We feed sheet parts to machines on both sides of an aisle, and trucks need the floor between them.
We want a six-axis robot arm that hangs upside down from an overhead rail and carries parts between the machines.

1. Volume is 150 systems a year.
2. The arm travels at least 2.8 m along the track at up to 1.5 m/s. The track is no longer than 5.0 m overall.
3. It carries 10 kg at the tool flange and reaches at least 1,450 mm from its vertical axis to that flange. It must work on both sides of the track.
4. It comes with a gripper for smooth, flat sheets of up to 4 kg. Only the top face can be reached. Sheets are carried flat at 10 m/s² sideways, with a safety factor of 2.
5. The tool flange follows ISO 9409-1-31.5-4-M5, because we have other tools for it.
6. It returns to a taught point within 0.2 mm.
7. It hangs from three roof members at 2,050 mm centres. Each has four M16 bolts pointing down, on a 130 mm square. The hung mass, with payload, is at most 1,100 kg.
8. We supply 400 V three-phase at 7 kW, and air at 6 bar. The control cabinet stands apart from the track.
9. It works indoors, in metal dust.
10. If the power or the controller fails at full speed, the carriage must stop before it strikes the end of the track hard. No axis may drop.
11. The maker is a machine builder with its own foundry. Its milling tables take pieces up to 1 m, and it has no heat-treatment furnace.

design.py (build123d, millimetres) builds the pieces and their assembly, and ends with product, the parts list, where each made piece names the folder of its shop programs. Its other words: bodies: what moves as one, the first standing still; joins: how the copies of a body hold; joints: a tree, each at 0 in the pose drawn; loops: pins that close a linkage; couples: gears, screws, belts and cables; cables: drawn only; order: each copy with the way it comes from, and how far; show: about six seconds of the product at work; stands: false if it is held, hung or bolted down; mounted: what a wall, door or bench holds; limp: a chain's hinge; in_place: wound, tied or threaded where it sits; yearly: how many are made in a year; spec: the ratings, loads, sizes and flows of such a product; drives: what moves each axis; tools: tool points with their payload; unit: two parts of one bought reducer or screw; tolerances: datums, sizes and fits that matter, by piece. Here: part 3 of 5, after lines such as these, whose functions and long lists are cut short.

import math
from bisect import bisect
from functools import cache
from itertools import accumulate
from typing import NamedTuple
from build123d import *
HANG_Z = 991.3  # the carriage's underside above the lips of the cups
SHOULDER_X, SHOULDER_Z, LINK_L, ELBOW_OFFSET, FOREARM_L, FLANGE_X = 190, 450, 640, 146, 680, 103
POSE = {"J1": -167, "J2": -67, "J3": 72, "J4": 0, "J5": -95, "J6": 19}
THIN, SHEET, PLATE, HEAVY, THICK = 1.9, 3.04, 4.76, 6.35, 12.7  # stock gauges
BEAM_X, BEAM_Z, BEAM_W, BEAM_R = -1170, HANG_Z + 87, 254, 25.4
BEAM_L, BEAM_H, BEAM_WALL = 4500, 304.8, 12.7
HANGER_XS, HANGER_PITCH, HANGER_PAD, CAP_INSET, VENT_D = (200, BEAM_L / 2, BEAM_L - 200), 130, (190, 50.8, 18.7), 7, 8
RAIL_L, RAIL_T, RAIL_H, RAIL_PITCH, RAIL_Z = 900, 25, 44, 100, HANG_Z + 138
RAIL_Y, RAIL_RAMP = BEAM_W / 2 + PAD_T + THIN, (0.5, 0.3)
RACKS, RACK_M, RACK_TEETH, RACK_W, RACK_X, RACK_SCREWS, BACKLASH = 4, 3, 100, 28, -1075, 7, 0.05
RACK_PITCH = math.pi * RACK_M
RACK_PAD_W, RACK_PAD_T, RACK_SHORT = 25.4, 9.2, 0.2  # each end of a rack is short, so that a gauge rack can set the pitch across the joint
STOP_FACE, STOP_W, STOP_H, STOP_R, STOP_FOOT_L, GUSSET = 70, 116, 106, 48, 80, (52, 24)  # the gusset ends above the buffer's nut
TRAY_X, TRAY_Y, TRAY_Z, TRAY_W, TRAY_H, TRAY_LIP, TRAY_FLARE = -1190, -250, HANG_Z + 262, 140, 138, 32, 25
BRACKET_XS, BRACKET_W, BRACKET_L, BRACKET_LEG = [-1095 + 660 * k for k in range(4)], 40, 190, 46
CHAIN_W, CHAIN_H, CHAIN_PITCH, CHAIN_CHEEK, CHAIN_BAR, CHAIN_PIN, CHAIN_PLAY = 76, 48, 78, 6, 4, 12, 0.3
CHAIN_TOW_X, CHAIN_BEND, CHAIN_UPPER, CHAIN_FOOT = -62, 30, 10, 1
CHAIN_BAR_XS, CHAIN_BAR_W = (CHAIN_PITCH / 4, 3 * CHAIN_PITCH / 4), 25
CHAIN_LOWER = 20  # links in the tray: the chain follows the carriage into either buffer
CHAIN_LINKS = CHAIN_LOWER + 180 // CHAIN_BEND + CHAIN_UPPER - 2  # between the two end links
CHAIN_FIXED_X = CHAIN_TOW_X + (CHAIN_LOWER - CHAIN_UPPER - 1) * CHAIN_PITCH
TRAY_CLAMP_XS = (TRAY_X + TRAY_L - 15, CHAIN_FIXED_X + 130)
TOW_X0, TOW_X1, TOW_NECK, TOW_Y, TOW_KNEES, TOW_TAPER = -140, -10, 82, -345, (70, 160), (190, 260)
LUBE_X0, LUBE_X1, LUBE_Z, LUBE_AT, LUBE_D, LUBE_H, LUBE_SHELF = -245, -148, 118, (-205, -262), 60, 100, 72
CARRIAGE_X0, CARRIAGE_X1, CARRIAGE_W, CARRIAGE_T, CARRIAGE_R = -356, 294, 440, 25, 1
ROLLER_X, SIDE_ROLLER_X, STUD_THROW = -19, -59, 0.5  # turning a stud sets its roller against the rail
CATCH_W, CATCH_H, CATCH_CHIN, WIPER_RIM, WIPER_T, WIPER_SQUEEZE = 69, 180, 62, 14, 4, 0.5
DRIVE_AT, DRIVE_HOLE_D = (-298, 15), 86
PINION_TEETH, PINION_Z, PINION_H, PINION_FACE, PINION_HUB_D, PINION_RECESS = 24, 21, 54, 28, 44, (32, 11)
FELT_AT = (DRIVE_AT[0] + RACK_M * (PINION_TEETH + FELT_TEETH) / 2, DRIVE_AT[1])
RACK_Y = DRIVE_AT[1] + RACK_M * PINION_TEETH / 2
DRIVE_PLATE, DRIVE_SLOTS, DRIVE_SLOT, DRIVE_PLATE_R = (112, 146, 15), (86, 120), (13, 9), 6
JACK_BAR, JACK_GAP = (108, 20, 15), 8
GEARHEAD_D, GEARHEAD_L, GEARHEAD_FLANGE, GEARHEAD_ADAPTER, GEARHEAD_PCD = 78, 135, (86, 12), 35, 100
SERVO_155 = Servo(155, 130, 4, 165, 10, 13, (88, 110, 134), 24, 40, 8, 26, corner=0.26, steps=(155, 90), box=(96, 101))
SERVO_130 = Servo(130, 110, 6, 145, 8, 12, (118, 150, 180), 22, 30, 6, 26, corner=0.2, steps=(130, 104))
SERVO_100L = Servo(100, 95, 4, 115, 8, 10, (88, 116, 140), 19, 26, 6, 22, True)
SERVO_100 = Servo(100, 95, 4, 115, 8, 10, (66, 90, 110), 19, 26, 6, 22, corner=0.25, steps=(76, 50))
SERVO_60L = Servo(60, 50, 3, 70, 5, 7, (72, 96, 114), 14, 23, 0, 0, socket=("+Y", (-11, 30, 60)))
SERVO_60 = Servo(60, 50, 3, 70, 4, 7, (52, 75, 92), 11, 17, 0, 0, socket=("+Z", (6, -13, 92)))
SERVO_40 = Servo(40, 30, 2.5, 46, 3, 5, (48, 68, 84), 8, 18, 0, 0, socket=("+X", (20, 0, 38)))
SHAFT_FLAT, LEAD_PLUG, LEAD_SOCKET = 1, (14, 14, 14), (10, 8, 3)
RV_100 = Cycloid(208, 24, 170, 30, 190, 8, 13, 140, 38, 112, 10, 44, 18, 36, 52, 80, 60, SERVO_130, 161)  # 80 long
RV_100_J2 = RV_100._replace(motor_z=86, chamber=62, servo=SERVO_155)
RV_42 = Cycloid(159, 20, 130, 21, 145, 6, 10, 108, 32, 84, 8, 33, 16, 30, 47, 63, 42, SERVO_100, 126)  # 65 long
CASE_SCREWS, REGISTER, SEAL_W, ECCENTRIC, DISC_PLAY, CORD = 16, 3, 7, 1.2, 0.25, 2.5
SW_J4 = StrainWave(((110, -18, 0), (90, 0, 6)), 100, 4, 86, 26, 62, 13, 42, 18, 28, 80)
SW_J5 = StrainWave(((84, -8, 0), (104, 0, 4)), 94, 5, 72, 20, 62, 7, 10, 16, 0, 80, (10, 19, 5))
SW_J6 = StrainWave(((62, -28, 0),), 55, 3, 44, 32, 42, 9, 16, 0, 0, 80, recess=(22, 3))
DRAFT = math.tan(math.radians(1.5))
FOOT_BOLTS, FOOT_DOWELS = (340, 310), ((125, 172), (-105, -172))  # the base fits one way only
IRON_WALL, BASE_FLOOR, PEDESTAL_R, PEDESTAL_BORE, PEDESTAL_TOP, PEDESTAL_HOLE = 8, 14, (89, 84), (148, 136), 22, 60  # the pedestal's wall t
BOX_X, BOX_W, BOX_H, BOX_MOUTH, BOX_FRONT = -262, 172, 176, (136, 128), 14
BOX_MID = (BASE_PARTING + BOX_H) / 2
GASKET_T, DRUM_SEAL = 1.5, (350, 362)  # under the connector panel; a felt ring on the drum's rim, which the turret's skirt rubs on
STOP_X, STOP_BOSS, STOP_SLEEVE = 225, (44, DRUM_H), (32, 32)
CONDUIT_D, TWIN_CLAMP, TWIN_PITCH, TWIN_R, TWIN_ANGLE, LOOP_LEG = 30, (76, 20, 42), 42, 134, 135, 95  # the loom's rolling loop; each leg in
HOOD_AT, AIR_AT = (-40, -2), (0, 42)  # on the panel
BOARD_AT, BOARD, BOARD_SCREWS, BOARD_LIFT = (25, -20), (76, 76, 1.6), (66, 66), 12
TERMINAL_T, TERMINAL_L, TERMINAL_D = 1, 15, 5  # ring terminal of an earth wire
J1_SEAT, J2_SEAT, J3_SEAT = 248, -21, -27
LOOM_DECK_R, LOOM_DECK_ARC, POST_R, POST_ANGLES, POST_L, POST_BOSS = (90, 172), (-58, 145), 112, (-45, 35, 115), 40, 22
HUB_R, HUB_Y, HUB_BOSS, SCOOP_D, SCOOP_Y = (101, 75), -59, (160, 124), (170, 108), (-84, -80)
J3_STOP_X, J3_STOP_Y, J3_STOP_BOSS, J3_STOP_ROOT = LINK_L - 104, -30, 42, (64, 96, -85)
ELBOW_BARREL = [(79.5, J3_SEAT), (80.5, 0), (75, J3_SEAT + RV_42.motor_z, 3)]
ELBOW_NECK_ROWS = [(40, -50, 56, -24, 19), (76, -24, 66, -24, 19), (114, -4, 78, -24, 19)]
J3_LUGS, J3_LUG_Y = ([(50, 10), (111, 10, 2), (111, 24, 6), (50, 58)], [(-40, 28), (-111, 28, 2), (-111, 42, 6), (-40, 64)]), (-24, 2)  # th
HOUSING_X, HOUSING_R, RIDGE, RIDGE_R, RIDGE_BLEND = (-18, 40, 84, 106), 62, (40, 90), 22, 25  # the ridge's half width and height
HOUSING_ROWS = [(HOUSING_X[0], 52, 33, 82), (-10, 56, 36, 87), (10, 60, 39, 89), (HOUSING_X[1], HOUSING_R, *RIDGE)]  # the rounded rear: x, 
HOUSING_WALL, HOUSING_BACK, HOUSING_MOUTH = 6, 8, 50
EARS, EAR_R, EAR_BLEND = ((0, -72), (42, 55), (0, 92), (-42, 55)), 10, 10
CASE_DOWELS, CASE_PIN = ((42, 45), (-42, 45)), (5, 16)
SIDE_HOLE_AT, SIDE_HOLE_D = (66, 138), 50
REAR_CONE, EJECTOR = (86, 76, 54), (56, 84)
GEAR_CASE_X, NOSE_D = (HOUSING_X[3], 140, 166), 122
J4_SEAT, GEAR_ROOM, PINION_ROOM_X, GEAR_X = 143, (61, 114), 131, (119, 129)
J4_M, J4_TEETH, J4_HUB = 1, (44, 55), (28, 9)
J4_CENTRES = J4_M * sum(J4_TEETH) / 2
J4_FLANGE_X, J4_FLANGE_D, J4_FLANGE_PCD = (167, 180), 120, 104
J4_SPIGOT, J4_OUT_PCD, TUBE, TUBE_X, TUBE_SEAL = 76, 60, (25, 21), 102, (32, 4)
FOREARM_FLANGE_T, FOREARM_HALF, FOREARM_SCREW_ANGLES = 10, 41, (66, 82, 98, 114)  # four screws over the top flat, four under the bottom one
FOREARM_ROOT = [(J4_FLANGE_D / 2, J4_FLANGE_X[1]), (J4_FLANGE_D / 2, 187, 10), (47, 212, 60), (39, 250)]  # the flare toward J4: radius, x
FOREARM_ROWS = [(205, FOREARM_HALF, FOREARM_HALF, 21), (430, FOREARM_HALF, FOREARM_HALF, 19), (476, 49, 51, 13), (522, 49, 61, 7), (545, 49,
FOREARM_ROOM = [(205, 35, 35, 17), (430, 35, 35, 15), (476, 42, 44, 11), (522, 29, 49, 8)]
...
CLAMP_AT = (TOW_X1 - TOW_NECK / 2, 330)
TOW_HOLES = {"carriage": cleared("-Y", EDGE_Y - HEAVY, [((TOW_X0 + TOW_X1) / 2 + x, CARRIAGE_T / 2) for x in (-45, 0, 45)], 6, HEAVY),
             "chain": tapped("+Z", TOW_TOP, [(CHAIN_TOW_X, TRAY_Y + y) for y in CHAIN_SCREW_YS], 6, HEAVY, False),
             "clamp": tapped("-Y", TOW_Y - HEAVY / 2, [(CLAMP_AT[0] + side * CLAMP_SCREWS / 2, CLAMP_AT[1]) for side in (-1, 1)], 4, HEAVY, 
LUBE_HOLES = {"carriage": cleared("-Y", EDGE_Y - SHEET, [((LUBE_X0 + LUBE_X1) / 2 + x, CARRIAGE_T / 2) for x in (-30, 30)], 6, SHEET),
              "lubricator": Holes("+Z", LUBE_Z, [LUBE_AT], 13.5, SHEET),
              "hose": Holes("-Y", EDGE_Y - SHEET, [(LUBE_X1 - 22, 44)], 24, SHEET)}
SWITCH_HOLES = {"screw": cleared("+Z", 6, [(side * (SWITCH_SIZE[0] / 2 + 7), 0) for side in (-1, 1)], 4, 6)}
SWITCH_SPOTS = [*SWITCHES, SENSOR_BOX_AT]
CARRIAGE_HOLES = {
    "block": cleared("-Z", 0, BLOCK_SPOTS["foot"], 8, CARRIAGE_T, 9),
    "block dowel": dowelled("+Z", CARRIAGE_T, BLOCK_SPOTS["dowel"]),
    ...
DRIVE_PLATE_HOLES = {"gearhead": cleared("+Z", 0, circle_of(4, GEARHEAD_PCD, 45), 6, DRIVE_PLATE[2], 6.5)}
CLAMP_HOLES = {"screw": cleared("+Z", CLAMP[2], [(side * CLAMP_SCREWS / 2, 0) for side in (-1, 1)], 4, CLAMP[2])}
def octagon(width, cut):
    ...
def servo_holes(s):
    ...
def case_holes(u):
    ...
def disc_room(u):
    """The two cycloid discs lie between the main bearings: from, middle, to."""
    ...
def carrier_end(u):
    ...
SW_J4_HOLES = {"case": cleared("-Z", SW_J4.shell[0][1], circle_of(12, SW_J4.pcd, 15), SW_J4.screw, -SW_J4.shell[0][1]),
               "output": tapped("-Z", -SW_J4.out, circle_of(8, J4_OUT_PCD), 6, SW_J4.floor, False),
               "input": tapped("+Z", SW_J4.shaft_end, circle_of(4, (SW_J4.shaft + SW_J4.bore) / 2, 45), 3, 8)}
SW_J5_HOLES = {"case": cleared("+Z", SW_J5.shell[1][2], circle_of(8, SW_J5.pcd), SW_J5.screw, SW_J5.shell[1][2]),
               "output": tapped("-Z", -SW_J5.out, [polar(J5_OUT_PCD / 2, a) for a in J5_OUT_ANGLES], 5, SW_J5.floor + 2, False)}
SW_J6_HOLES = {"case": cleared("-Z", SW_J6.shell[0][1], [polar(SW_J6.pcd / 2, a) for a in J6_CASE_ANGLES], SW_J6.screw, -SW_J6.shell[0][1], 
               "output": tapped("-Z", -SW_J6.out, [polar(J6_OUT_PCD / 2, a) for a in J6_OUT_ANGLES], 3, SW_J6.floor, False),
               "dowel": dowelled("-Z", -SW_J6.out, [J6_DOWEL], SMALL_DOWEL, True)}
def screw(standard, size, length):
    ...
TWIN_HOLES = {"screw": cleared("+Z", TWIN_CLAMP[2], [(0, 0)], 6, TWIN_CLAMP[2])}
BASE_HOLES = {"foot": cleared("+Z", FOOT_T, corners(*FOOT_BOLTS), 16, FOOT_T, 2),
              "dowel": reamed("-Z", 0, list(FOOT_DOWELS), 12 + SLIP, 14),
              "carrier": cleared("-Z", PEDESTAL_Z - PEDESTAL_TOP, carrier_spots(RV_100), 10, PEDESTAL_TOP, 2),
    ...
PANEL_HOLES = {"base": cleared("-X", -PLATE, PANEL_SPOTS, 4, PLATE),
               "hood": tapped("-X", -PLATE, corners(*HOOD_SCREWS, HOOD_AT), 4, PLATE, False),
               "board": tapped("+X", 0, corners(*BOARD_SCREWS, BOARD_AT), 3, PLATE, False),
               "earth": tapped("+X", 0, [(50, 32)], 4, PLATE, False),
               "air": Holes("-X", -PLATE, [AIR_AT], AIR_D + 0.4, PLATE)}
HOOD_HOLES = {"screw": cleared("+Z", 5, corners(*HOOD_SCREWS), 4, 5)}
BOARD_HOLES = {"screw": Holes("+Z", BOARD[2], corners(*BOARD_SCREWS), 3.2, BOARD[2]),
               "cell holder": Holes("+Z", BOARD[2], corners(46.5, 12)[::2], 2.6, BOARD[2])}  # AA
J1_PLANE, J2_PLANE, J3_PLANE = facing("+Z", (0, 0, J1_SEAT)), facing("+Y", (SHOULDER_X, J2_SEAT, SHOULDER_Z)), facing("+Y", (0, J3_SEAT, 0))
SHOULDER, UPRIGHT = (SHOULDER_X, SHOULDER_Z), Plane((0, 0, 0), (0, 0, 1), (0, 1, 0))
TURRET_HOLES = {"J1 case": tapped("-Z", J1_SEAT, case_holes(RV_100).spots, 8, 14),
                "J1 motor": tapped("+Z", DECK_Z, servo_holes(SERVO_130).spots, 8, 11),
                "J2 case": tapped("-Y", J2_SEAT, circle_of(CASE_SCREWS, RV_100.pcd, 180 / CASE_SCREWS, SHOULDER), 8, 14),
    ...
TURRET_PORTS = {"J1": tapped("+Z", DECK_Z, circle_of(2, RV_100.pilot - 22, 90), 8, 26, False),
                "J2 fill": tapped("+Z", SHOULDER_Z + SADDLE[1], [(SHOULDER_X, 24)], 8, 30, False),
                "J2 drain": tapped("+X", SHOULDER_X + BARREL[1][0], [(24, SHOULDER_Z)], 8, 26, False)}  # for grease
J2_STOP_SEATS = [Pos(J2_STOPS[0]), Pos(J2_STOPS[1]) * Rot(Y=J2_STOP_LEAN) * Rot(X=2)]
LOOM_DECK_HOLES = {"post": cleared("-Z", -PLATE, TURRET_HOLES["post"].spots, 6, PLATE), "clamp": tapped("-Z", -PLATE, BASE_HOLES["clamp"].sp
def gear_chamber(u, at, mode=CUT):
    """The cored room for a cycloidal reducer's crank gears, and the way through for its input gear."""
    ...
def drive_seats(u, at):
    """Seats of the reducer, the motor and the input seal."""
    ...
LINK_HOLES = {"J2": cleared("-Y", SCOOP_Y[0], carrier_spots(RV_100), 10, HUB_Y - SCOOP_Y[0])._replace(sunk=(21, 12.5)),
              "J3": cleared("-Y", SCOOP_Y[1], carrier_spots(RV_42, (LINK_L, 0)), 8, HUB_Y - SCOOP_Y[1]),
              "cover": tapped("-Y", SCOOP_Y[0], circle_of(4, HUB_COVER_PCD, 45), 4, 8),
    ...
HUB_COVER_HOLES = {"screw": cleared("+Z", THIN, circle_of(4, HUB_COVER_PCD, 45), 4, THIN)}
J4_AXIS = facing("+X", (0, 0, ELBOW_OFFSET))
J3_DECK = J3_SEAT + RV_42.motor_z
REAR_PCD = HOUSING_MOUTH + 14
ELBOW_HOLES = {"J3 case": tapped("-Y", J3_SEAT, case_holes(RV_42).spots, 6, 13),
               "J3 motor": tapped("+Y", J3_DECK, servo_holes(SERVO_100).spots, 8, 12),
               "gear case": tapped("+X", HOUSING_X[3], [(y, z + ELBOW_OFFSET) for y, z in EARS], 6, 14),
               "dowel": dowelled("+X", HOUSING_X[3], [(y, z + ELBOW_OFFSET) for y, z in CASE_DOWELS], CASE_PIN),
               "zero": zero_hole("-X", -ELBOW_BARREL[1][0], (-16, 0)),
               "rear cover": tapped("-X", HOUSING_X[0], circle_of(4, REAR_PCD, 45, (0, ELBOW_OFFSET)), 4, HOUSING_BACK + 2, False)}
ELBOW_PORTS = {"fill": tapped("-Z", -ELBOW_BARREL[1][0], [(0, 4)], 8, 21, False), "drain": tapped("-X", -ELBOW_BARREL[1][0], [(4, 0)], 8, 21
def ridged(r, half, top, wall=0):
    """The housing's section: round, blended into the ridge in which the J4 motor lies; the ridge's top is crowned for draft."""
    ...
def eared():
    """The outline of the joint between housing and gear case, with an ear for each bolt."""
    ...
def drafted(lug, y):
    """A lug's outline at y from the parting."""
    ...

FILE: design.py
@cache
def elbow_skin():
    with BuildPart() as p:
        prism(eared(), HOUSING_X[2] - 1, HOUSING_X[3], J4_AXIS)
        for side in (-1, 1):
            split(bisect_by=Plane((HOUSING_X[2], 0, 0), z_dir=(1, side * DRAFT, 0)))
        prism(ridged(HOUSING_R, *RIDGE), HOUSING_X[1], HOUSING_X[3], J4_AXIS)
        loft([J4_AXIS.offset(x) * ridged(*row) for x, *row in even(HOUSING_ROWS, 8)])
        add(flowing([(*row, 4) for row in ELBOW_NECK_ROWS], 6, UPRIGHT))
        turned([(0, J3_SEAT), *ELBOW_BARREL, (0, J3_DECK)], facing("+Y"))
        for lug in J3_LUGS:
            skinned([(-y, drafted(lug, y)) for y in (J3_LUG_Y[0], 0, J3_LUG_Y[1])], Plane.XZ)
    return p.part


@cache
def elbow_room():
    with BuildPart() as p:
        rows = [(HOUSING_X[0] + HOUSING_BACK, *HOUSING_ROWS[1][1:]), *HOUSING_ROWS[2:], (HOUSING_X[3] + 10, HOUSING_R, *RIDGE)]
        skinned([(x, ridged(r - 1, *ridge, HOUSING_WALL)) for x, r, *ridge in rows], J4_AXIS)
        disc(HOUSING_MOUTH - 5, HOUSING_X[0] - 10, HOUSING_X[1], J4_AXIS)
        disc(SIDE_HOLE_D, 30, HOUSING_R + 10, Plane.XZ, spots=[SIDE_HOLE_AT])
    return p.part


def make_elbow_housing():
    with BuildPart() as p:
        add(elbow_skin())
        add(elbow_room(), mode=CUT)
        gear_chamber(RV_42, J3_PLANE)
        drive_seats(RV_42, J3_PLANE)
        seat(HOUSING_MOUTH, HOUSING_X[0], HOUSING_X[0] + HOUSING_BACK + 1, J4_AXIS)
        drill(ELBOW_HOLES | ELBOW_PORTS)
    return p.part


EJECTOR_THREAD = 10
EJECTOR_HOLES = {"screw": cleared("+Z", EJECTOR[1], [(-18, 0), (18, 0)], 5, EJECTOR[1], 22)}
REAR_COVER_HOLES = {"housing": cleared("+Z", REAR_CONE[2], circle_of(4, REAR_PCD, 45), 4, REAR_CONE[2], 26),
                    "ejector": tapped("+Z", REAR_CONE[2], EJECTOR_HOLES["screw"].spots, 5, EJECTOR_THREAD)}
REAR_COVER_OUTSIDE = [((HOUSING_MOUTH - 0.1) / 2 - LEAD_IN, -REGISTER), ((HOUSING_MOUTH - 0.1) / 2, LEAD_IN - REGISTER), ((HOUSING_MOUTH - 0.1) / 2, 0), (REAR_CONE[0] / 2, 0), (REAR_CONE[0] / 2, 8),
                      (REAR_CONE[1] / 2, REAR_CONE[2] - LEAD_IN), (REAR_CONE[1] / 2 - LEAD_IN, REAR_CONE[2])]
REAR_COVER_INSIDE = [(21, -REGISTER), (21, REAR_CONE[2] - EJECTOR_THREAD - 6), (12, REAR_CONE[2] - EJECTOR_THREAD - 6), (12, REAR_CONE[2])]


def lathe_piece(outside, inside, holes):
    """A ring turned to two profiles that rise along z, and drilled."""
    with BuildPart() as p:
        turned(outside + inside[::-1])
        drill(holes)
    return p.part


def make_rear_cover():
    return lathe_piece(REAR_COVER_OUTSIDE, REAR_COVER_INSIDE, REAR_COVER_HOLES)


def make_vacuum_ejector():
    with BuildPart() as p:
        prism(octagon(EJECTOR[0] - 3, 5), 0, EJECTOR[1] / 2)
        prism(octagon(EJECTOR[0], 5), EJECTOR[1] / 2, EJECTOR[1])
        chamfer(p.edges().group_by(Axis.Z)[-1], 3)
        drill(EJECTOR_HOLES)
    return p.part

GEAR_CASE_HOLES = {"housing": cleared("+X", GEAR_CASE_X[1], list(EARS), 6, GEAR_CASE_X[1] - GEAR_CASE_X[0], 6),
                   "reducer": tapped("+X", J4_SEAT, SW_J4_HOLES["case"].spots, 4, 8),
                   "motor": tapped("-X", GEAR_CASE_X[0], circle_of(4, SERVO_60L.pcd, 45, (0, J4_CENTRES)), 5, 11),
                   "earth": tapped("-X", GEAR_CASE_X[0], [(0, -40)], 4, 9),
                   "zero": zero_hole("+Y", HOUSING_R, (PINION_ROOM_X - 5, 0)),
                   "dowel": dowelled("-X", GEAR_CASE_X[0], list(CASE_DOWELS), CASE_PIN, True)}


def make_gear_case():
    with BuildPart() as p:
        prism(eared(), GEAR_CASE_X[0], GEAR_CASE_X[1], Plane.YZ)
        disc(NOSE_D, GEAR_CASE_X[1], GEAR_CASE_X[2], Plane.YZ)
        disc(SW_J4.shell[0][0] + 1, J4_SEAT, GEAR_CASE_X[2], Plane.YZ, CUT)
        seat(SW_J4.shell[1][0], J4_SEAT, J4_SEAT - SW_J4.shell[1][2] - 1, Plane.YZ)
        disc(GEAR_ROOM[0], GEAR_ROOM[1], J4_SEAT, Plane.YZ, CUT)
        disc(TUBE[0] + 2, GEAR_CASE_X[0], J4_SEAT, Plane.YZ, CUT)
        seat(TUBE_SEAL[0], GEAR_CASE_X[0], GEAR_CASE_X[0] + TUBE_SEAL[1], Plane.YZ)
        seat(SERVO_60L.pilot, GEAR_CASE_X[0], PINION_ROOM_X, facing("+X", (0, 0, J4_CENTRES)))
        drill(GEAR_CASE_HOLES)
    return p.part


GEAR_W, GEAR_RECESS = GEAR_X[1] - GEAR_X[0], GEAR_X[1] - J4_SEAT + SW_J4.shaft_end
J4_GEAR_HOLES = {"screw": cleared("+Z", GEAR_W, SW_J4_HOLES["input"].spots, 3, GEAR_W - GEAR_RECESS)}
J4_PINION_HOLES = {"set screw": tapped("+X", J4_HUB[0] / 2, [(0, GEAR_W + J4_HUB[1] / 2)], 4, (J4_HUB[0] - SERVO_60L.shaft) / 2 + 1, False)}


def make_j4_gear():
    with BuildPart() as p:
        prism(gear_face(J4_M, J4_TEETH[1]), 0, GEAR_W)
        disc(SW_J4.bore, 0, GEAR_W, mode=CUT)
        seat(SW_J4.shaft, 0, GEAR_RECESS)
        drill(J4_GEAR_HOLES)
    return p.part


def make_j4_pinion():
    with BuildPart() as p:
        prism(gear_face(J4_M, J4_TEETH[0]), 0, GEAR_W)
        disc(J4_HUB[0], GEAR_W, GEAR_W + J4_HUB[1])
        seat(SERVO_60L.shaft, GEAR_W + J4_HUB[1], 0)
        drill(J4_PINION_HOLES)
    return p.part


J4_FLANGE_T = J4_FLANGE_X[1] - J4_FLANGE_X[0]
J4_FLANGE_HOLES = {"reducer": cleared("+Z", J4_FLANGE_T + REGISTER, SW_J4_HOLES["output"].spots, 6, J4_FLANGE_T + REGISTER, 6),
                   "forearm": tapped("+Z", J4_FLANGE_T, [polar(J4_FLANGE_PCD / 2, side * a) for side in (-1, 1) for a in FOREARM_SCREW_ANGLES], 6, J4_FLANGE_T, False),
                   "zero": zero_hole("+X", J4_FLANGE_D / 2, (0, J4_FLANGE_T / 2))}
J4_FLANGE_OUTSIDE = [(J4_FLANGE_D / 2 - 1, 0), (J4_FLANGE_D / 2, 1), (J4_FLANGE_D / 2, J4_FLANGE_T), ((J4_SPIGOT - FIT) / 2, J4_FLANGE_T),
                     ((J4_SPIGOT - FIT) / 2, J4_FLANGE_T + REGISTER - LEAD_IN), (J4_SPIGOT / 2 - LEAD_IN, J4_FLANGE_T + REGISTER)]
J4_FLANGE_INSIDE = [(SW_J4.hub / 2 + LEAD_IN, 0), (SW_J4.hub / 2, LEAD_IN), (SW_J4.hub / 2, 2), (TUBE[0] / 2, 2), (TUBE[0] / 2, J4_FLANGE_T + REGISTER - LEAD_IN), (TUBE[0] / 2 + LEAD_IN, J4_FLANGE_T + REGISTER)]
TUBE_L, TUBE_PRESS = J4_FLANGE_X[1] + REGISTER - TUBE_X, 0.07
TUBE_OUTSIDE = [(TUBE[0] / 2 - 0.6, -TUBE_L), (TUBE[0] / 2 - 0.05, 1.5 - TUBE_L), (TUBE[0] / 2 - 0.05, -15), ((TUBE[0] + TUBE_PRESS) / 2, -14), ((TUBE[0] + TUBE_PRESS) / 2, 0), (15, 0), (15, 2)]
TUBE_INSIDE = [(TUBE[1] / 2 + LEAD_IN, -TUBE_L), (TUBE[1] / 2, LEAD_IN - TUBE_L), (TUBE[1] / 2, 1), (TUBE[1] / 2 + 1, 2)]


def make_j4_flange():
    return lathe_piece(J4_FLANGE_OUTSIDE, J4_FLANGE_INSIDE, J4_FLANGE_HOLES)


def make_cable_tube():
    return lathe_piece(TUBE_OUTSIDE, TUBE_INSIDE, {})


# ================================================================ the forearm
WRIST_CENTRE, FOREARM_BACK = (FOREARM_L, 0), J4_FLANGE_X[1] + FOREARM_FLANGE_T
HEAD_MID, HEAD_HALF = (HEAD_X + FOREARM_L) / 2, (FOREARM_L - HEAD_X) / 2
COVER_SPOTS = [polar(COVER_SCREW_R, a, (x, 0)) for x, a in ((HEAD_HALF, -25), (HEAD_HALF, 25), (0, 90), (-HEAD_HALF, 140), (-HEAD_HALF, 220), (0, 270))]
FOREARM_HOLES = {"flange": cleared("+X", FOREARM_BACK, J4_FLANGE_HOLES["forearm"].spots, 6, FOREARM_FLANGE_T),
                 "reducer": tapped("-Y", J5_SEAT, circle_of(8, SW_J5.pcd, 0, WRIST_CENTRE), 5, -J5_SEAT - FORK_Y + 1, False),
                 "slide": tapped("-Y", SLIDE_Y, corners(*SLIDE_SCREWS, (J5_MOTOR_X, 0)), 4, 9),
                 "near cover": tapped("-Y", -HEAD_Y, [(x + HEAD_MID, z) for x, z in COVER_SPOTS], 3, 7),
                 "far cover": tapped("+Y", HEAD_Y, [(x + HEAD_MID, z) for x, z in COVER_SPOTS], 3, 7),
                 "J5 zero": zero_hole("-Z", -HEAD_R, (FOREARM_L, HEAD_Y - 6)),
                 "hose clip": tapped("+Z", CLIP_HOLE[2], [CLIP_HOLE[:2]], 6, 10),
                 "boss": tapped("+Z", FOREARM_BOSS[1], [(x, 0) for x in FOREARM_BOSSES], 8, 10)}


def stadium(r, centre=0.0):
    return band([(centre - HEAD_HALF, 0, r), (centre + HEAD_HALF, 0, r)])


def slide_recess():
    return outline(rounded(SLIDE[0] + 2 * SLIDE_PLAY + 2, SLIDE[1] + 1, SLIDE[2], (J5_MOTOR_X, 0)))


def chamfered(half_w, half_h, cut, edge=0):
    """The forearm's section: four flats and four chamfers; the sides have draft from the parting."""
    side = half_w - DRAFT * (half_h - cut)
    right = [(half_w - cut, -half_h, edge), (side, cut - half_h, edge), (half_w, 0, 0), (side, half_h - cut, edge), (half_w - cut, half_h, edge)]
    return right + [(-y, -z, r) for y, z, r in right]


def forearm_root():
    """The sides flare out to the flange; the top and bottom flats run on to its back, where the screws' heads bear."""
    with BuildPart() as p:
        turned([(0, J4_FLANGE_X[1]), *FOREARM_ROOT, (0, FOREARM_ROOT[-1][1])], Plane.YZ)
        for side in (-1, 1):
            prism(corners(J4_FLANGE_D, J4_FLANGE_D, (0, side * (FOREARM_HALF + J4_FLANGE_D / 2))), FOREARM_BACK, FOREARM_ROOT[-1][1], Plane.YZ, CUT)
    return p.part


@cache
def forearm_skin():
    gap = lambda z: (z, rounded(400, 2 * (FORK_Y + DRAFT * abs(z)), 8, (FORK_X + 200 - DRAFT * abs(z), 0)))
    with BuildPart() as p:
        prism(stadium(HEAD_R, HEAD_MID), -HEAD_Y, HEAD_Y, Plane.XZ)
        skinned([gap(z) for z in (-HEAD_R - 1, 0, HEAD_R + 1)], mode=CUT)
        skinned([(x, chamfered(*row)) for x, *row in FOREARM_ROWS], Plane.YZ)
        add(forearm_root())
        turned([(0, -10), (CLIP_BOSS_D / 2 + 1, -10), (CLIP_BOSS_D / 2, 0), (0, 0)], Plane(CLIP_HOLE))
        for x in FOREARM_BOSSES:
            turned([(0, 30), (FOREARM_BOSS[0] / 2 + 3, 30), (FOREARM_BOSS[0] / 2, FOREARM_BOSS[1], 2), (0, FOREARM_BOSS[1])], Plane((x, 0, 0)))
    return p.part


@cache
def forearm_room():
    """The hollow of the neck, and the bay for the J5 motor."""
    with BuildPart() as p:
        prism(rounded(*BAY, 8, (J5_MOTOR_X, 0)), -HEAD_Y - 10, HEAD_Y + 10, Plane.XZ)
        prism(rounded(BAY[0] - 8, 2 * BAY_CHAMBER[1], 22, (J5_MOTOR_X + 2, 0)), -BAY_CHAMBER[0] / 2, BAY_CHAMBER[0] / 2, Plane.XZ)
        skinned([(x, chamfered(*row, CORE_EDGE)) for x, *row in FOREARM_ROOM], Plane.YZ)
        disc(J4_SPIGOT - 8, J4_FLANGE_X[1] - 10, FOREARM_ROOM[0][0], Plane.YZ)
    return p.part


def make_forearm():
    at = facing("+Y", (FOREARM_L, 0, 0))
    with BuildPart() as p:
        add(forearm_skin())
        add(forearm_room(), mode=CUT)
        seat(J4_SPIGOT, J4_FLANGE_X[1], J4_FLANGE_X[1] + REGISTER + 1, Plane.YZ)
        disc(SW_J5.shell[1][0] + 1, -HEAD_Y, J5_SEAT, at, CUT)
        seat(SW_J5.shell[0][0], J5_SEAT, 0, at)
        seat(BEARING_6815[1] + SLIP, HEAD_Y, 0, at)
        prism(slide_recess(), -SLIDE_Y, HEAD_Y, Plane.XZ, CUT)
        drill(FOREARM_HOLES)
    return p.part


COVER_HOLES = {"screw": cleared("+Z", COVER_T, COVER_SPOTS, 3, COVER_T, COVER_T - COVER_EAR)}


def make_wrist_cover():
    with BuildPart() as p:
        prism(stadium(HEAD_R), 0, COVER_T)
        fillet(p.edges().group_by(Axis.Z)[-1], COVER_EDGE)
        prism(stadium(HEAD_R - COVER_RIM), 0, COVER_T - COVER_WALL, mode=CUT)
        drill(COVER_HOLES)
    return p.part


SLIDE_HOLES = {"motor": tapped("+Z", PLATE, servo_holes(SERVO_60).spots, 4, PLATE, False)}


def make_motor_slide():
    with BuildPart() as p:
        with BuildSketch():
            RectangleRounded(*SLIDE)
            Circle(SERVO_60.pilot / 2 + 0.2, mode=CUT)
            with Locations(*corners(*SLIDE_SCREWS)):
                SlotCenterToCenter(2 * SLIDE_PLAY, CLEARANCE[4], mode=CUT)
        extrude(amount=PLATE)
        drill(SLIDE_HOLES)
    return p.part


PULLEY_BORES, PULLEY_FLANGE = (SERVO_60.shaft, SW_J5.shaft), (2.5, 0.9)


def pulley_holes(k):
    return {"set screw": tapped("+X", PULLEY_R[k], [(0, PULLEY_W / 2)], 4, PULLEY_R[k] - PULLEY_BORES[k] / 2 + 1, False)}


def pulley(k):
    """Each has one flange; they face opposite ways and guide the belt between them."""
    with BuildPart() as p:
        with BuildSketch():
            Circle(PULLEY_R[k])
            with PolarLocations(PULLEY_R[k], PULLEY_TEETH[k]):
                SlotOverall(2 * GROOVE[1], GROOVE[0], mode=CUT)
        extrude(amount=PULLEY_W)
        disc(2 * (PULLEY_R[k] + PULLEY_FLANGE[0]), 0, PULLEY_FLANGE[1])
        seat(PULLEY_BORES[k], PULLEY_W, 0)
        drill(pulley_holes(k))
    return p.part


def make_motor_pulley():
    return pulley(0)


def make_wrist_pulley():
    return pulley(1)


def make_belt():
    wheels = lambda more: [(x, 0, r + more) for x, r in zip((J5_MOTOR_X - FOREARM_L, 0), PULLEY_R)]
    with BuildPart() as p:
        prism(band(wheels(BELT_T)), 0, BELT_W)
        prism(band(wheels(0)), 0, BELT_W, mode=CUT)
    return p.part


# ================================================================ the wrist (x from J5 toward the tool)
J5_OUTPUT = J5_SEAT + SW_J5.out
WRIST_HOLES = {"J5": cleared("+Y", WRIST_SEAT, SW_J5_HOLES["output"].spots, 5, WRIST_SEAT - J5_OUTPUT),
               "J6": tapped("+X", J6_SEAT - J6_ADAPTER_T, SW_J6_HOLES["case"].spots, 3, 7.5),
               "J5 zero": zero_hole("-Z", -WRIST_R, (0, 0)), "J6 zero": zero_hole("+X", WRIST_END, (0, 37)),
               "hose": Holes("+Z", WRIST_R, [(30, 17)], 10, WRIST_R - 16)}


def wrist_outline(y, inset=0.0, end=WRIST_END):
    less = DRAFT * abs(y) + inset
    return band([(0, 0, WRIST_R - less), (end + 20, 14 - WRIST_HALF, 10 - less), (end + 20, WRIST_HALF - 14, 10 - less)])


@cache
def wrist_skin():
    """A slim tongue with a hub on each side, and a barrel round the J6 reducer. It runs on past the end that is faced."""
    edge = [(WRIST_Y - WRIST_EDGE, 0), (WRIST_Y - 0.3 * WRIST_EDGE, 0.3 * WRIST_EDGE), (WRIST_Y, WRIST_EDGE)]
    hub, high = WRIST_BOSS[0] / 2, WRIST_BOSS[1]
    with BuildPart() as p:
        skinned([(y, wrist_outline(y, inset)) for y, inset in [(-y, i) for y, i in edge[::-1]] + [(0, 0)] + edge], Plane.XZ)
        turned([(0, -high), (hub, -high), (hub + 4, 0), (hub, high), (0, high)], facing("+Y"))
        disc(WRIST_BARREL_D, 0, WRIST_END + 20, Plane.YZ.rotated((90, 0, 0)))
    return p.part


def wrist_room(end):
    with BuildPart() as p:
        prism(rounded(WRIST_POCKET[0], WRIST_POCKET[0], WRIST_POCKET[2]), WRIST_POCKET[1], end, Plane.YZ)
        fillet(p.edges().group_by(Axis.X)[0], 4)
    return p.part


def make_wrist_body():
    with BuildPart() as p:
        add(wrist_skin())
        split(bisect_by=Plane.YZ.offset(WRIST_END), keep=Keep.BOTTOM)
        add(wrist_room(WRIST_END), mode=CUT)
        seat(SW_J6.shell[0][0], WRIST_END, J6_SEAT - J6_ADAPTER_T, Plane.YZ)
        seat(SW_J5.hub, -WRIST_BOSS[1], J5_OUTPUT, facing("+Y"))
        seat(SW_J5.hub, WRIST_BOSS[1], WRIST_SEAT, facing("+Y"))
        disc(WRIST_LEAD_D, 10, WRIST_SEAT, facing("+Y"), CUT)
        drill(WRIST_HOLES)
    return p.part


TRUNNION_L, TRUNNION_STEP = TRUNNION_FLANGE[1] - WRIST_SEAT, WRIST_BOSS[1] - WRIST_SEAT + 0.5
TRUNNION_SHOULDER = WRIST_BOSS[1] - WRIST_SEAT + BEARING_6815[2] + 0.1
TRUNNION_HOLES = {"screw": cleared("+Z", TRUNNION_L, SW_J5_HOLES["output"].spots, 5, TRUNNION_L, 8)}
TRUNNION_OUTSIDE = [(SW_J5.hub / 2 - LEAD_IN, 0), ((SW_J5.hub - FIT) / 2, LEAD_IN), ((SW_J5.hub - FIT) / 2, TRUNNION_STEP), (BEARING_6815[0] / 2 - LEAD_IN, TRUNNION_STEP), ((BEARING_6815[0] + GRIP) / 2, TRUNNION_STEP + LEAD_IN),
                    ((BEARING_6815[0] + GRIP) / 2, TRUNNION_SHOULDER), (TRUNNION_FLANGE[0] / 2, TRUNNION_SHOULDER), (TRUNNION_FLANGE[0] / 2, TRUNNION_L)]
TRUNNION_INSIDE = [(23, 0), (23, TRUNNION_L - 2), (25, TRUNNION_L)]
J6_ADAPTER_HOLES = {"motor": tapped("+Z", J6_ADAPTER_T, servo_holes(SERVO_40).spots, 3, J6_ADAPTER_T, False),
                    "reducer": cleared("+Z", J6_ADAPTER_T, SW_J6_HOLES["case"].spots, 3, J6_ADAPTER_T)}
J6_ADAPTER_R = (SW_J6.shell[0][0] - FIT) / 2
J6_ADAPTER_OUTSIDE = [(J6_ADAPTER_R, 0), (J6_ADAPTER_R, J6_ADAPTER_T - LEAD_IN), (J6_ADAPTER_R - LEAD_IN, J6_ADAPTER_T)]
J6_ADAPTER_INSIDE = [(SERVO_40.pilot / 2, 0), (SERVO_40.pilot / 2, J6_ADAPTER_T - LEAD_IN), (SERVO_40.pilot / 2 + LEAD_IN, J6_ADAPTER_T)]
FLANGE_SPIGOT, FLANGE_BACK = SW_J6.recess[0] - FIT, LEAD_IN - FLANGE_T - SW_J6.recess[1]
FLANGE_HOLES = {"reducer": cleared("+Z", 0, SW_J6_HOLES["output"].spots, 3, FLANGE_T, 10),
                "tool": tapped("+Z", 0, circle_of(4, FLANGE_PCD, 45), 5, 10),
                "dowel": dowelled("-Z", -FLANGE_T, [(J6_DOWEL[0], -J6_DOWEL[1])], SMALL_DOWEL),
                "zero": zero_hole("-X", -FLANGE_D / 2, (0, -FLANGE_T + 4)),
                "pin": dowelled("+Z", 0, [(FLANGE_PCD / 2, 0)], SMALL_DOWEL)}
FLANGE_OUTSIDE = [(FLANGE_SPIGOT / 2 - LEAD_IN, FLANGE_BACK), (FLANGE_SPIGOT / 2, FLANGE_BACK + LEAD_IN), (FLANGE_SPIGOT / 2, -FLANGE_T), (FLANGE_D / 2, -FLANGE_T), (FLANGE_D / 2, -LEAD_IN), (FLANGE_D / 2 - LEAD_IN, 0)]
FLANGE_INSIDE = [(5.5, FLANGE_BACK), (5.5, -FLANGE_RECESS[1]), (FLANGE_RECESS[0] / 2, -FLANGE_RECESS[1]), (FLANGE_RECESS[0] / 2, -LEAD_IN), (FLANGE_RECESS[0] / 2 + LEAD_IN, 0)]


def make_trunnion():
    return lathe_piece(TRUNNION_OUTSIDE, TRUNNION_INSIDE, TRUNNION_HOLES)


def make_j6_adapter():
    return lathe_piece(J6_ADAPTER_OUTSIDE, J6_ADAPTER_INSIDE, J6_ADAPTER_HOLES)


def make_tool_flange():
    return lathe_piece(FLANGE_OUTSIDE, FLANGE_INSIDE, FLANGE_HOLES)


# ================================================================ the gripper (z from the tool flange)
BAR_HOLES = {"flange": cleared("+Z", BAR[2], FLANGE_HOLES["tool"].spots[::2], 5, BAR[2], 8),
             "stem": tapped("-Z", 0, [(0, 0)], 5, 9.5),
             "dowel": dowelled("-Z", 0, circle_of(2, STEM_DOWELS, 135), SMALL_DOWEL, True),
             "cup": cleared("+Z", BAR[2], [(0, side * CUP_PITCH / 2) for side in (-1, 1)], CUP_STEM_D, BAR[2])._replace(d=CUP_STEM_D + 0.2)}
STEM_HOLES = {"flange": cleared("+Z", STEM_L, BAR_HOLES["flange"].spots, 5, STEM_L),
              "pin": dowelled("-Z", 0, FLANGE_HOLES["pin"].spots, SMALL_DOWEL, True),
              "dowel": dowelled("+Z", STEM_L, BAR_HOLES["dowel"].spots, SMALL_DOWEL),
              "bar": cleared("-Z", -REGISTER, BAR_HOLES["stem"].spots, 5, STEM_L + REGISTER, 11)}
STEM_OUTSIDE = [(FLANGE_RECESS[0] / 2 - LEAD_IN, -REGISTER), ((FLANGE_RECESS[0] - FIT) / 2, LEAD_IN - REGISTER), ((FLANGE_RECESS[0] - FIT) / 2, 0), (STEM_D / 2, 0),
                (STEM_D / 2, STEM_L - LEAD_IN), (STEM_D / 2 - LEAD_IN, STEM_L)]
CUP_SEAT = CUP_DROP - CUP_H - STEM_L  # from the bar's back


def make_tool_stem():
    return lathe_piece(STEM_OUTSIDE, [(0, -REGISTER), (0, STEM_L)], STEM_HOLES)


def make_gripper_bar():
    with BuildPart() as p:
        prism(rounded(*BAR[:2], 2), 0, BAR[2])
        drill(BAR_HOLES)
    return p.part


def make_cup_stem():
    """The hose fitting draws its collar against the bar, so only the plain shank is bent: 65 MPa with 10 kg held on edge."""
    r, root = CUP_STEM_D / 2, BAR[2] + CUP_COLLAR[1]
    with BuildPart() as p:
        turned([(0, -8), (r, -8), (r, BAR[2]), (r + 2.2, BAR[2]), (r + 2.2, root), (r, root, 2), (r, CUP_SEAT), (0, CUP_SEAT)])
        hexagon(CUP_COLLAR[0], BAR[2], root)
        hexagon(21, CUP_SEAT - 9, CUP_SEAT)
        disc(10, CUP_SEAT, CUP_SEAT + 7)
        disc(3, -8, CUP_SEAT + 7, mode=CUT)
    return p.part


def make_suction_cup():
    r = CUP_D / 2
    with BuildPart() as p:
        turned([(5, 0), (r - 7, 0, 3), (r - 6, 10, 2), (r, CUP_H - 1), (r, CUP_H), (r - 2, CUP_H), (r - 10, 12), (5, 10)])
    return p.part


FITTING_H, FITTING_PORT = 30, (10, 14.5)


def make_hose_fitting():
    with BuildPart() as p:
        hexagon(12, 0, 10)
        disc(12, 10, FITTING_H)
        disc(CUP_STEM_D, 0, 10, mode=CUT)
        disc(8, 0, FITTING_PORT[0], Plane.YZ, spots=[(0, FITTING_PORT[1])])
        disc(4, 0, FITTING_PORT[1] + 3, mode=CUT)
        disc(4, 0, FITTING_PORT[0], Plane.YZ, CUT, spots=[(0, FITTING_PORT[1])])
    return p.part


# ================================================================ places
def on(at, way, *origin):
    """A frame within at, whose z points that way."""
    return at * facing(way, origin).location


def meshing(teeth, phase, toward, mate):
    """The angle of the mate's first tooth, where it stands toward that angle from a gear."""
    return toward + 180 - (phase - toward) * teeth / mate + 180 / mate


def chain_bends(rolled):
    """The angle at each pin of the energy chain, once its loop has rolled on by so many links."""
    return [CHAIN_BEND * max(min(k + rolled + 1, 1, 180 / CHAIN_BEND - k - rolled), 0) for k in range(1 - CHAIN_LOWER, CHAIN_LINKS + 2 - CHAIN_LOWER)]


BEAM_AT, TRAY_AT, CARRIAGE_AT = Pos(BEAM_X, 0, BEAM_Z), Pos(TRAY_X, TRAY_Y, TRAY_Z), Pos(0, 0, HANG_Z)
BEAM_SIDES = [Location((BEAM_X + BEAM_L / 2, 0, RAIL_Z), a) for a in (0, 180)]
BEAM_ENDS = [Location((BEAM_X + x, 0, BEAM_Z), a) for x, a in ((0, 0), (BEAM_L, 180))]
RAILS_AT = [side * Pos((k + 0.5) * RAIL_L - BEAM_L / 2, -RAIL_Y, 0) for side in BEAM_SIDES for k in range(BEAM_L // RAIL_L)]
RACKS_AT = [Pos(x, RACK_Y, BEAM_Z - RACK_PAD_T) for x in RACK_XS]
STOPS_AT = [end * Pos(STOP_FACE, 0, -THICK) for end in BEAM_ENDS]
FLAGS_AT = [Pos(x, y, BEAM_Z) for x, y in FLAG_SPOTS]
BRACKETS_AT = [Pos(x, -BEAM_W / 2, TRAY_Z) for x in BRACKET_XS]
DROP_POSTS_AT = BEAM_HOLES["hanger"].seats(BEAM_AT, HANGER_PAD[2])
TRAY_CLAMPS_AT = [TRAY_AT * Location((x - TRAY_X, 0, THIN), 90) for x in TRAY_CLAMP_XS]
CHAIN_AT = list(accumulate(chain_bends(0), lambda at, bend: at * Pos(X=CHAIN_PITCH) * Rot(Y=bend), initial=Pos(CHAIN_FIXED_X + CHAIN_BAR_XS[0], TRAY_Y, TRAY_Z + THIN + CHAIN_FOOT + CHAIN_H / 2) * Rot(Y=180)))

BLOCKS_AT = [(hand, CARRIAGE_AT * at) for hand, at in BLOCKS]
BLOCK_PINS_AT = CARRIAGE_HOLES["block dowel"].seats(CARRIAGE_AT, -DOWEL[1] / 2)
STUDS_AT = [place for hand, at in BLOCKS_AT for row in ("stud", "side stud") for place in block_holes(hand)[row].seats(at)]
ROLLERS_AT = [at * Pos(X=STUD_THROW) for at in STUDS_AT]
SWITCHES_AT = [CARRIAGE_AT * Pos(*spot, CARRIAGE_T) for spot in SWITCH_SPOTS]
DRIVE_PLATE_AT, JACK_AT, FELT_AXLE_AT = CARRIAGE_AT * Pos(*DRIVE_AT), CARRIAGE_AT * Pos(DRIVE_AT[0], JACK_Y), CARRIAGE_AT * Pos(*FELT_AT, CARRIAGE_T)
PINION_TURN = 90 + (DRIVE_AT[0] - RACK_X) % RACK_PITCH / RACK_PITCH * 360 / PINION_TEETH
PINION_AT = DRIVE_PLATE_AT * Location((0, 0, PINION_Z), PINION_TURN)
GEARHEAD_AT = on(DRIVE_PLATE_AT, "-Z", 0, 0, -DRIVE_PLATE[2]) * Rot(Z=90)
CABLE_CLAMP_AT, LUBRICATOR_AT = on(CARRIAGE_AT, "-Y", CLAMP_AT[0], TOW_Y - HEAVY / 2, CLAMP_AT[1]) * Rot(Z=180), CARRIAGE_AT * Pos(*LUBE_AT, LUBE_Z)

BASE_AT = CARRIAGE_AT * Rot(Z=90) * Rot(X=180)
TURRET_AT = BASE_AT * Rot(Z=POSE["J1"])
LINK_AT = TURRET_AT * Pos(SHOULDER_X, 0, SHOULDER_Z) * Rot(Y=POSE["J2"] - 90)
ELBOW_AT = LINK_AT * Pos(LINK_L, 0, 0) * Rot(Y=POSE["J3"] + 90)
GEAR_CASE_AT = ELBOW_AT * Pos(0, 0, ELBOW_OFFSET)
FOREARM_AT = GEAR_CASE_AT * Rot(X=POSE["J4"])
WRIST_AT = FOREARM_AT * Pos(FOREARM_L, 0, 0) * Rot(Y=POSE["J5"])
TOOL_AT = WRIST_AT * Pos(FLANGE_X, 0, 0) * Rot(Y=90) * Rot(Z=POSE["J6"])

BASE_PINS_AT = [BASE_AT * Location((x, y, -14), math.degrees(math.atan2(y, x))) for x, y in FOOT_DOWELS]
PANEL_AT = BASE_AT * Pos(BOX_X - GASKET_T, 0, BOX_MID)
HOOD_PLACE, AIR_PLACE = (on(PANEL_AT, "-X", -PLATE, *spot) for spot in (HOOD_AT, AIR_AT))
BOARD_PLACE = on(PANEL_AT, "+X", BOARD_LIFT, *BOARD_AT)
CASES_AT = [TURRET_AT * J1_PLANE.location, TURRET_AT * J2_PLANE.location, ELBOW_AT * J3_PLANE.location]
CARRIERS_AT = [BASE_AT * J1_PLANE.location, on(LINK_AT, "+Y", 0, J2_SEAT, 0), on(LINK_AT, "+Y", LINK_L, J3_SEAT, 0)]
J4_UNIT_AT, J5_UNIT_AT, J6_UNIT_AT = on(GEAR_CASE_AT, "-X", J4_SEAT, 0, 0), on(FOREARM_AT, "-Y", FOREARM_L, J5_SEAT, 0), on(WRIST_AT, "-X", J6_SEAT, 0, 0)

MOTOR_AT = {"track": GEARHEAD_AT * Pos(Z=GEARHEAD_L),
            "J1": CASES_AT[0] * Location((0, 0, RV_100.motor_z), 180),
            "J2": CASES_AT[1] * Location((0, 0, RV_100_J2.motor_z), 180),
            "J3": CASES_AT[2] * Location((0, 0, RV_42.motor_z), 180),
            "J4": on(GEAR_CASE_AT, "-X", GEAR_CASE_X[0], 0, J4_CENTRES),
            "J5": on(FOREARM_AT, "+Y", J5_MOTOR_X, SLIDE_Y, 0),
            "J6": J6_UNIT_AT * Pos(Z=J6_ADAPTER_T)}
HUB_COVER_AT = on(LINK_AT, "-Y", 0, SCOOP_Y[0], 0)
J1_STOP_AT, J3_STOP_AT = BASE_AT * Pos(-STOP_X, 0, STOP_BOSS[1]), on(LINK_AT, "+Y", J3_STOP_X, J3_STOP_Y, 0)
J2_STOPS_AT = [TURRET_AT * at for at in J2_STOP_SEATS]
LOOM_DECK_AT = TURRET_AT * Pos(Z=J1_SEAT - POST_L)
TWINS_AT = [on(at * Rot(Z=TWIN_ANGLE), way, TWIN_R, 0, z) for at, way, z in ((BASE_AT, "+Z", BASE_FLOOR), (LOOM_DECK_AT, "-Z", -PLATE))]
PLUG_AT = {axis: MOTOR_AT[axis] * facing(*s.socket).location for axis, s in (("J4", SERVO_60L), ("J5", SERVO_60), ("J6", SERVO_40))}
REAR_COVER_AT, J4_FLANGE_AT = on(GEAR_CASE_AT, "-X", HOUSING_X[0], 0, 0), on(FOREARM_AT, "+X", J4_FLANGE_X[0], 0, 0)
CASE_PINS_AT = ELBOW_HOLES["dowel"].seats(ELBOW_AT, -CASE_PIN[1] / 2)
J4_TURN = Rot(Z=meshing(J4_TEETH[1], 0, -90, J4_TEETH[0]))
J4_GEAR_AT, J4_PINION_AT = on(GEAR_CASE_AT, "-X", GEAR_X[1], 0, 0), on(GEAR_CASE_AT, "-X", GEAR_X[1], 0, J4_CENTRES) * J4_TURN
SLIDE_AT = on(FOREARM_AT, "-Y", J5_MOTOR_X, SLIDE_Y, 0)
PULLEYS_AT = [on(FOREARM_AT, "+Y", J5_MOTOR_X, BELT_Y + 1 - PULLEY_W, 0), on(FOREARM_AT, "-Y", FOREARM_L, BELT_Y + 1, 0)]
COVERS_AT = [on(FOREARM_AT, way, HEAD_MID, y, 0) for way, y in (("-Y", -HEAD_Y), ("+Y", HEAD_Y))]
TRUNNION_AT, BEARING_AT = on(WRIST_AT, "+Y", 0, WRIST_SEAT, 0), on(WRIST_AT, "+Y", 0, WRIST_BOSS[1], 0)
BAR_AT = TOOL_AT * Pos(Z=STEM_L)
CUPS_AT = [BAR_AT * Location((x, y, 0), -math.copysign(90, y)) for x, y in BAR_HOLES["cup"].spots]
EARTHS_AT = [holes["earth"].seats(at)[0] * Rot(Z=turn) for holes, at, turn in
             ((BEAM_HOLES, BEAM_AT, 0), (PANEL_HOLES, PANEL_AT, 180), (LINK_HOLES, LINK_AT, -60), (TURRET_HOLES, TURRET_AT, 90), (GEAR_CASE_HOLES, GEAR_CASE_AT, 180), (TRAY_HOLES, TRAY_AT, 0))]

CAP, BUTTON, GRUB = "ISO4762", "ISO7380", "ISO4026"
WASHER_M16, WASHER_M10, WASHER_M8, END_WASHER = (17, 30, 3), (10.5, 20, 2), (8.4, 16, 1.6), (8.4, 30, 3)
SCREWS = {  # body, standard, size, length, places; cap screws are class 12.9, on 300 HV washers at the upper arm; all but the earth screws have thread lock, which also seals the plugs and the holes that reach grease
    "Rail screw": ("beam", CAP, 10, 30, [s for at in RAILS_AT for s in RAIL_HOLES["screw"].seats(at)]),
    "Rack screw": ("beam", CAP, 8, 40, [s for at in RACKS_AT for s in RACK_HOLES["screw"].seats(at)]),
    "Stop screw": ("beam", CAP, 10, 25, [s for at in BEAM_ENDS for s in STOP_FOOT_HOLES["screw"].seats(at)]),
    "Flag screw": ("beam", CAP, 5, 30, [s for at in FLAGS_AT for s in FLAG_HOLES["screw"].seats(at)]),
    "Bracket screw": ("beam", CAP, 10, 20, [s for at in BRACKETS_AT for s in BRACKET_HOLES["beam"].seats(at)]),
    "Tray screw": ("beam", CAP, 6, 16, [s for at in BRACKETS_AT for s in BRACKET_HOLES["tray"].seats(at)]),
    "Tray clamp screw": ("beam", CAP, 4, 30, [s for at in TRAY_CLAMPS_AT for s in CLAMP_HOLES["screw"].seats(at)]),
    "Beam earth screw": ("beam", CAP, 4, 8, [EARTHS_AT[0] * Pos(Z=TERMINAL_T)]),
    "Tray earth screw": ("beam", CAP, 4, 8, [EARTHS_AT[5] * Pos(Z=TERMINAL_T)]),
    "Chain anchor screw": ("beam", CAP, 6, 16, CHAIN_HOLES[1].seats(CHAIN_AT[0])),
    "Chain tow screw": ("carriage", CAP, 6, 12, CHAIN_HOLES[-1].seats(CHAIN_AT[-1])),
    "Block screw": ("carriage", CAP, 8, 30, CARRIAGE_HOLES["block"].seats(CARRIAGE_AT)),
    "Catch plate screw": ("carriage", BUTTON, 6, 16, [s for hand, at in BLOCKS_AT for s in block_holes(hand)["catch"].seats(at, PLATE)]),
    "Wiper screw": ("carriage", BUTTON, 4, 10, [s for hand, at in BLOCKS_AT for s in block_holes(hand)["catch"]._replace(spots=WIPER_SPOTS).seats(at, PLATE + WIPER_T + THIN)]),
    "Switch screw": ("carriage", CAP, 4, 12, [s for at in SWITCHES_AT for s in SWITCH_HOLES["screw"].seats(at)]),
    "Tow bracket screw": ("carriage", BUTTON, 6, 16, TOW_HOLES["carriage"].seats(CARRIAGE_AT)),
    "Lubricator bracket screw": ("carriage", BUTTON, 6, 16, LUBE_HOLES["carriage"].seats(CARRIAGE_AT)),
    "Cable clamp screw": ("carriage", CAP, 4, 30, CLAMP_HOLES["screw"].seats(CABLE_CLAMP_AT)),
    "Drive plate screw": ("carriage", CAP, 8, 30, CARRIAGE_HOLES["drive"].seats(CARRIAGE_AT, DRIVE_PLATE[2] + WASHER_M8[2])[:4]),
    "Jack bar screw": ("carriage", CAP, 8, 30, JACK_HOLES["screw"].seats(JACK_AT)),
    "Jack screw": ("carriage", CAP, 6, 30, JACK_HOLES["jack"].seats(JACK_AT, 30 - JACK_BAR[1] - JACK_GAP)),
    "Gearhead screw": ("carriage", CAP, 6, 20, DRIVE_PLATE_HOLES["gearhead"].seats(DRIVE_PLATE_AT)),
    "Track motor screw": ("carriage", CAP, 8, 20, servo_holes(SERVO_100L).seats(MOTOR_AT["track"])),
    "Pinion screw": ("track pinion", CAP, 8, 20, [PINION_AT * Pos(Z=PINION_H - PINION_RECESS[1] + END_WASHER[2])]),
    "Base bolt": ("carriage", CAP, 16, 50, BASE_HOLES["foot"].seats(BASE_AT, WASHER_M16[2])),
    "Base clamp screw": ("carriage", CAP, 6, 55, TWIN_HOLES["screw"].seats(TWINS_AT[0])),
    "Panel screw": ("carriage", CAP, 4, 12, PANEL_HOLES["base"].seats(PANEL_AT)),
    "Connector screw": ("carriage", CAP, 4, 10, HOOD_HOLES["screw"].seats(HOOD_PLACE)),
    "Panel earth screw": ("carriage", CAP, 4, 6, [EARTHS_AT[1] * Pos(Z=TERMINAL_T)]),
    "Board screw": ("carriage", CAP, 3, 8, BOARD_HOLES["screw"].seats(BOARD_PLACE)),
    "J1 carrier screw": ("carriage", CAP, 10, 30, BASE_HOLES["carrier"].seats(BASE_AT)),
    "J1 case screw": ("turret", CAP, 8, 35, case_holes(RV_100).seats(CASES_AT[0])),
    "Loom deck screw": ("turret", BUTTON, 6, 16, LOOM_DECK_HOLES["post"].seats(LOOM_DECK_AT)),
    "Deck clamp screw": ("turret", CAP, 6, 50, TWIN_HOLES["screw"].seats(TWINS_AT[1])),
    "J1 motor screw": ("turret", CAP, 8, 20, servo_holes(SERVO_130).seats(MOTOR_AT["J1"])),
    "J1 input gear screw": ("J1 rotor", CAP, 6, 30, [on(CASES_AT[0], "-Z", 0, 0, carrier_end(RV_100))]),
    "J2 case screw": ("turret", CAP, 8, 35, case_holes(RV_100).seats(CASES_AT[1])),
    "J2 motor screw": ("turret", CAP, 10, 25, servo_holes(SERVO_155).seats(MOTOR_AT["J2"])),
    "J2 input gear screw": ("J2 rotor", CAP, 6, 25, [on(CASES_AT[1], "-Z", 0, 0, carrier_end(RV_100))]),
    "Turret grease plug": ("turret", GRUB, 8, 10, [s for row in TURRET_PORTS.values() for s in row.seats(TURRET_AT, -1)]),
    "Turret earth screw": ("turret", CAP, 4, 8, [EARTHS_AT[3] * Pos(Z=TERMINAL_T)]),
    "J2 carrier screw": ("upper arm", CAP, 10, 30, LINK_HOLES["J2"].seats(LINK_AT, WASHER_M10[2])),
    "Hub cover screw": ("upper arm", BUTTON, 4, 8, HUB_COVER_HOLES["screw"].seats(HUB_COVER_AT)),
    "J3 carrier screw": ("upper arm", CAP, 8, 40, LINK_HOLES["J3"].seats(LINK_AT, WASHER_M8[2])),
    "Arm earth screw": ("upper arm", CAP, 4, 8, [EARTHS_AT[2] * Pos(Z=TERMINAL_T)]),
    "J3 case screw": ("elbow", CAP, 6, 30, case_holes(RV_42).seats(CASES_AT[2])),
    "J3 motor screw": ("elbow", CAP, 8, 20, servo_holes(SERVO_100).seats(MOTOR_AT["J3"])),
    "J3 input gear screw": ("J3 rotor", CAP, 6, 25, [on(CASES_AT[2], "-Z", 0, 0, carrier_end(RV_42))]),
    "Elbow grease plug": ("elbow", GRUB, 8, 10, [s for row in ELBOW_PORTS.values() for s in row.seats(ELBOW_AT, -1)]),
    "Rear cover screw": ("elbow", CAP, 4, 35, REAR_COVER_HOLES["housing"].seats(REAR_COVER_AT)),
    "Ejector screw": ("elbow", CAP, 5, 70, EJECTOR_HOLES["screw"].seats(REAR_COVER_AT * Pos(Z=REAR_CONE[2]))),
    "Gear case screw": ("elbow", CAP, 6, 40, GEAR_CASE_HOLES["housing"].seats(GEAR_CASE_AT)),
    "Elbow earth screw": ("elbow", CAP, 4, 8, [EARTHS_AT[4] * Pos(Z=TERMINAL_T)]),
    "J4 case screw": ("elbow", CAP, 4, 25, SW_J4_HOLES["case"].seats(J4_UNIT_AT)),
    "J4 motor screw": ("elbow", CAP, 5, 16, servo_holes(SERVO_60L).seats(MOTOR_AT["J4"])),
    "J4 gear screw": ("J4 input", CAP, 3, 12, J4_GEAR_HOLES["screw"].seats(J4_GEAR_AT)),
    "J4 pinion set screw": ("J4 rotor", GRUB, 4, 8, [on(J4_PINION_AT, "+X", SERVO_60L.shaft / 2 - SHAFT_FLAT + 8, *J4_PINION_HOLES["set screw"].spots[0])]),
    "J4 flange screw": ("forearm", CAP, 6, 20, J4_FLANGE_HOLES["reducer"].seats(J4_FLANGE_AT)),
    "Forearm screw": ("forearm", CAP, 6, 20, FOREARM_HOLES["flange"].seats(FOREARM_AT)),
    "J5 case screw": ("forearm", CAP, 5, 12, SW_J5_HOLES["case"].seats(J5_UNIT_AT)),
    "J5 motor screw": ("forearm", CAP, 4, 12, servo_holes(SERVO_60).seats(MOTOR_AT["J5"])),
    "Slide screw": ("forearm", CAP, 4, 12, FOREARM_HOLES["slide"].seats(FOREARM_AT, PLATE)),
    "Wrist cover screw": ("forearm", CAP, 3, 10, [s for at in COVERS_AT for s in COVER_HOLES["screw"].seats(at)]),
    "Motor pulley set screw": ("J5 rotor", GRUB, 4, 8, [on(PULLEYS_AT[0], "+X", PULLEY_BORES[0] / 2 - SHAFT_FLAT + 8, 0, PULLEY_W / 2)]),
    "Wrist pulley set screw": ("J5 input", GRUB, 4, 8, [on(PULLEYS_AT[1], "+X", PULLEY_BORES[1] / 2 - SHAFT_FLAT + 8, 0, PULLEY_W / 2)]),
    "Trunnion screw": ("wrist", CAP, 5, 75, TRUNNION_HOLES["screw"].seats(TRUNNION_AT)),
    "J6 motor screw": ("wrist", CAP, 3, 10, servo_holes(SERVO_40).seats(MOTOR_AT["J6"])),
    "J6 case screw": ("wrist", CAP, 3, 35, SW_J6_HOLES["case"].seats(J6_UNIT_AT)),
    "Tool flange screw": ("tool", CAP, 3, 16, FLANGE_HOLES["reducer"].seats(TOOL_AT)),
    "Tool stem screw": ("tool", CAP, 5, 16, STEM_HOLES["bar"].seats(TOOL_AT)),
    "Gripper bar screw": ("tool", CAP, 5, 30, BAR_HOLES["flange"].seats(BAR_AT)),
}


def screws(name):
    return [at * screw(*SCREWS[name][1:4]) for at in SCREWS[name][4]]


def each(places, piece):
    return [at * piece for at in places]


def bearings_at(u, cases):
    return [at * Pos(Z=z) for at in cases for z in (disc_room(u)[0] - u.bearing, disc_room(u)[2])]
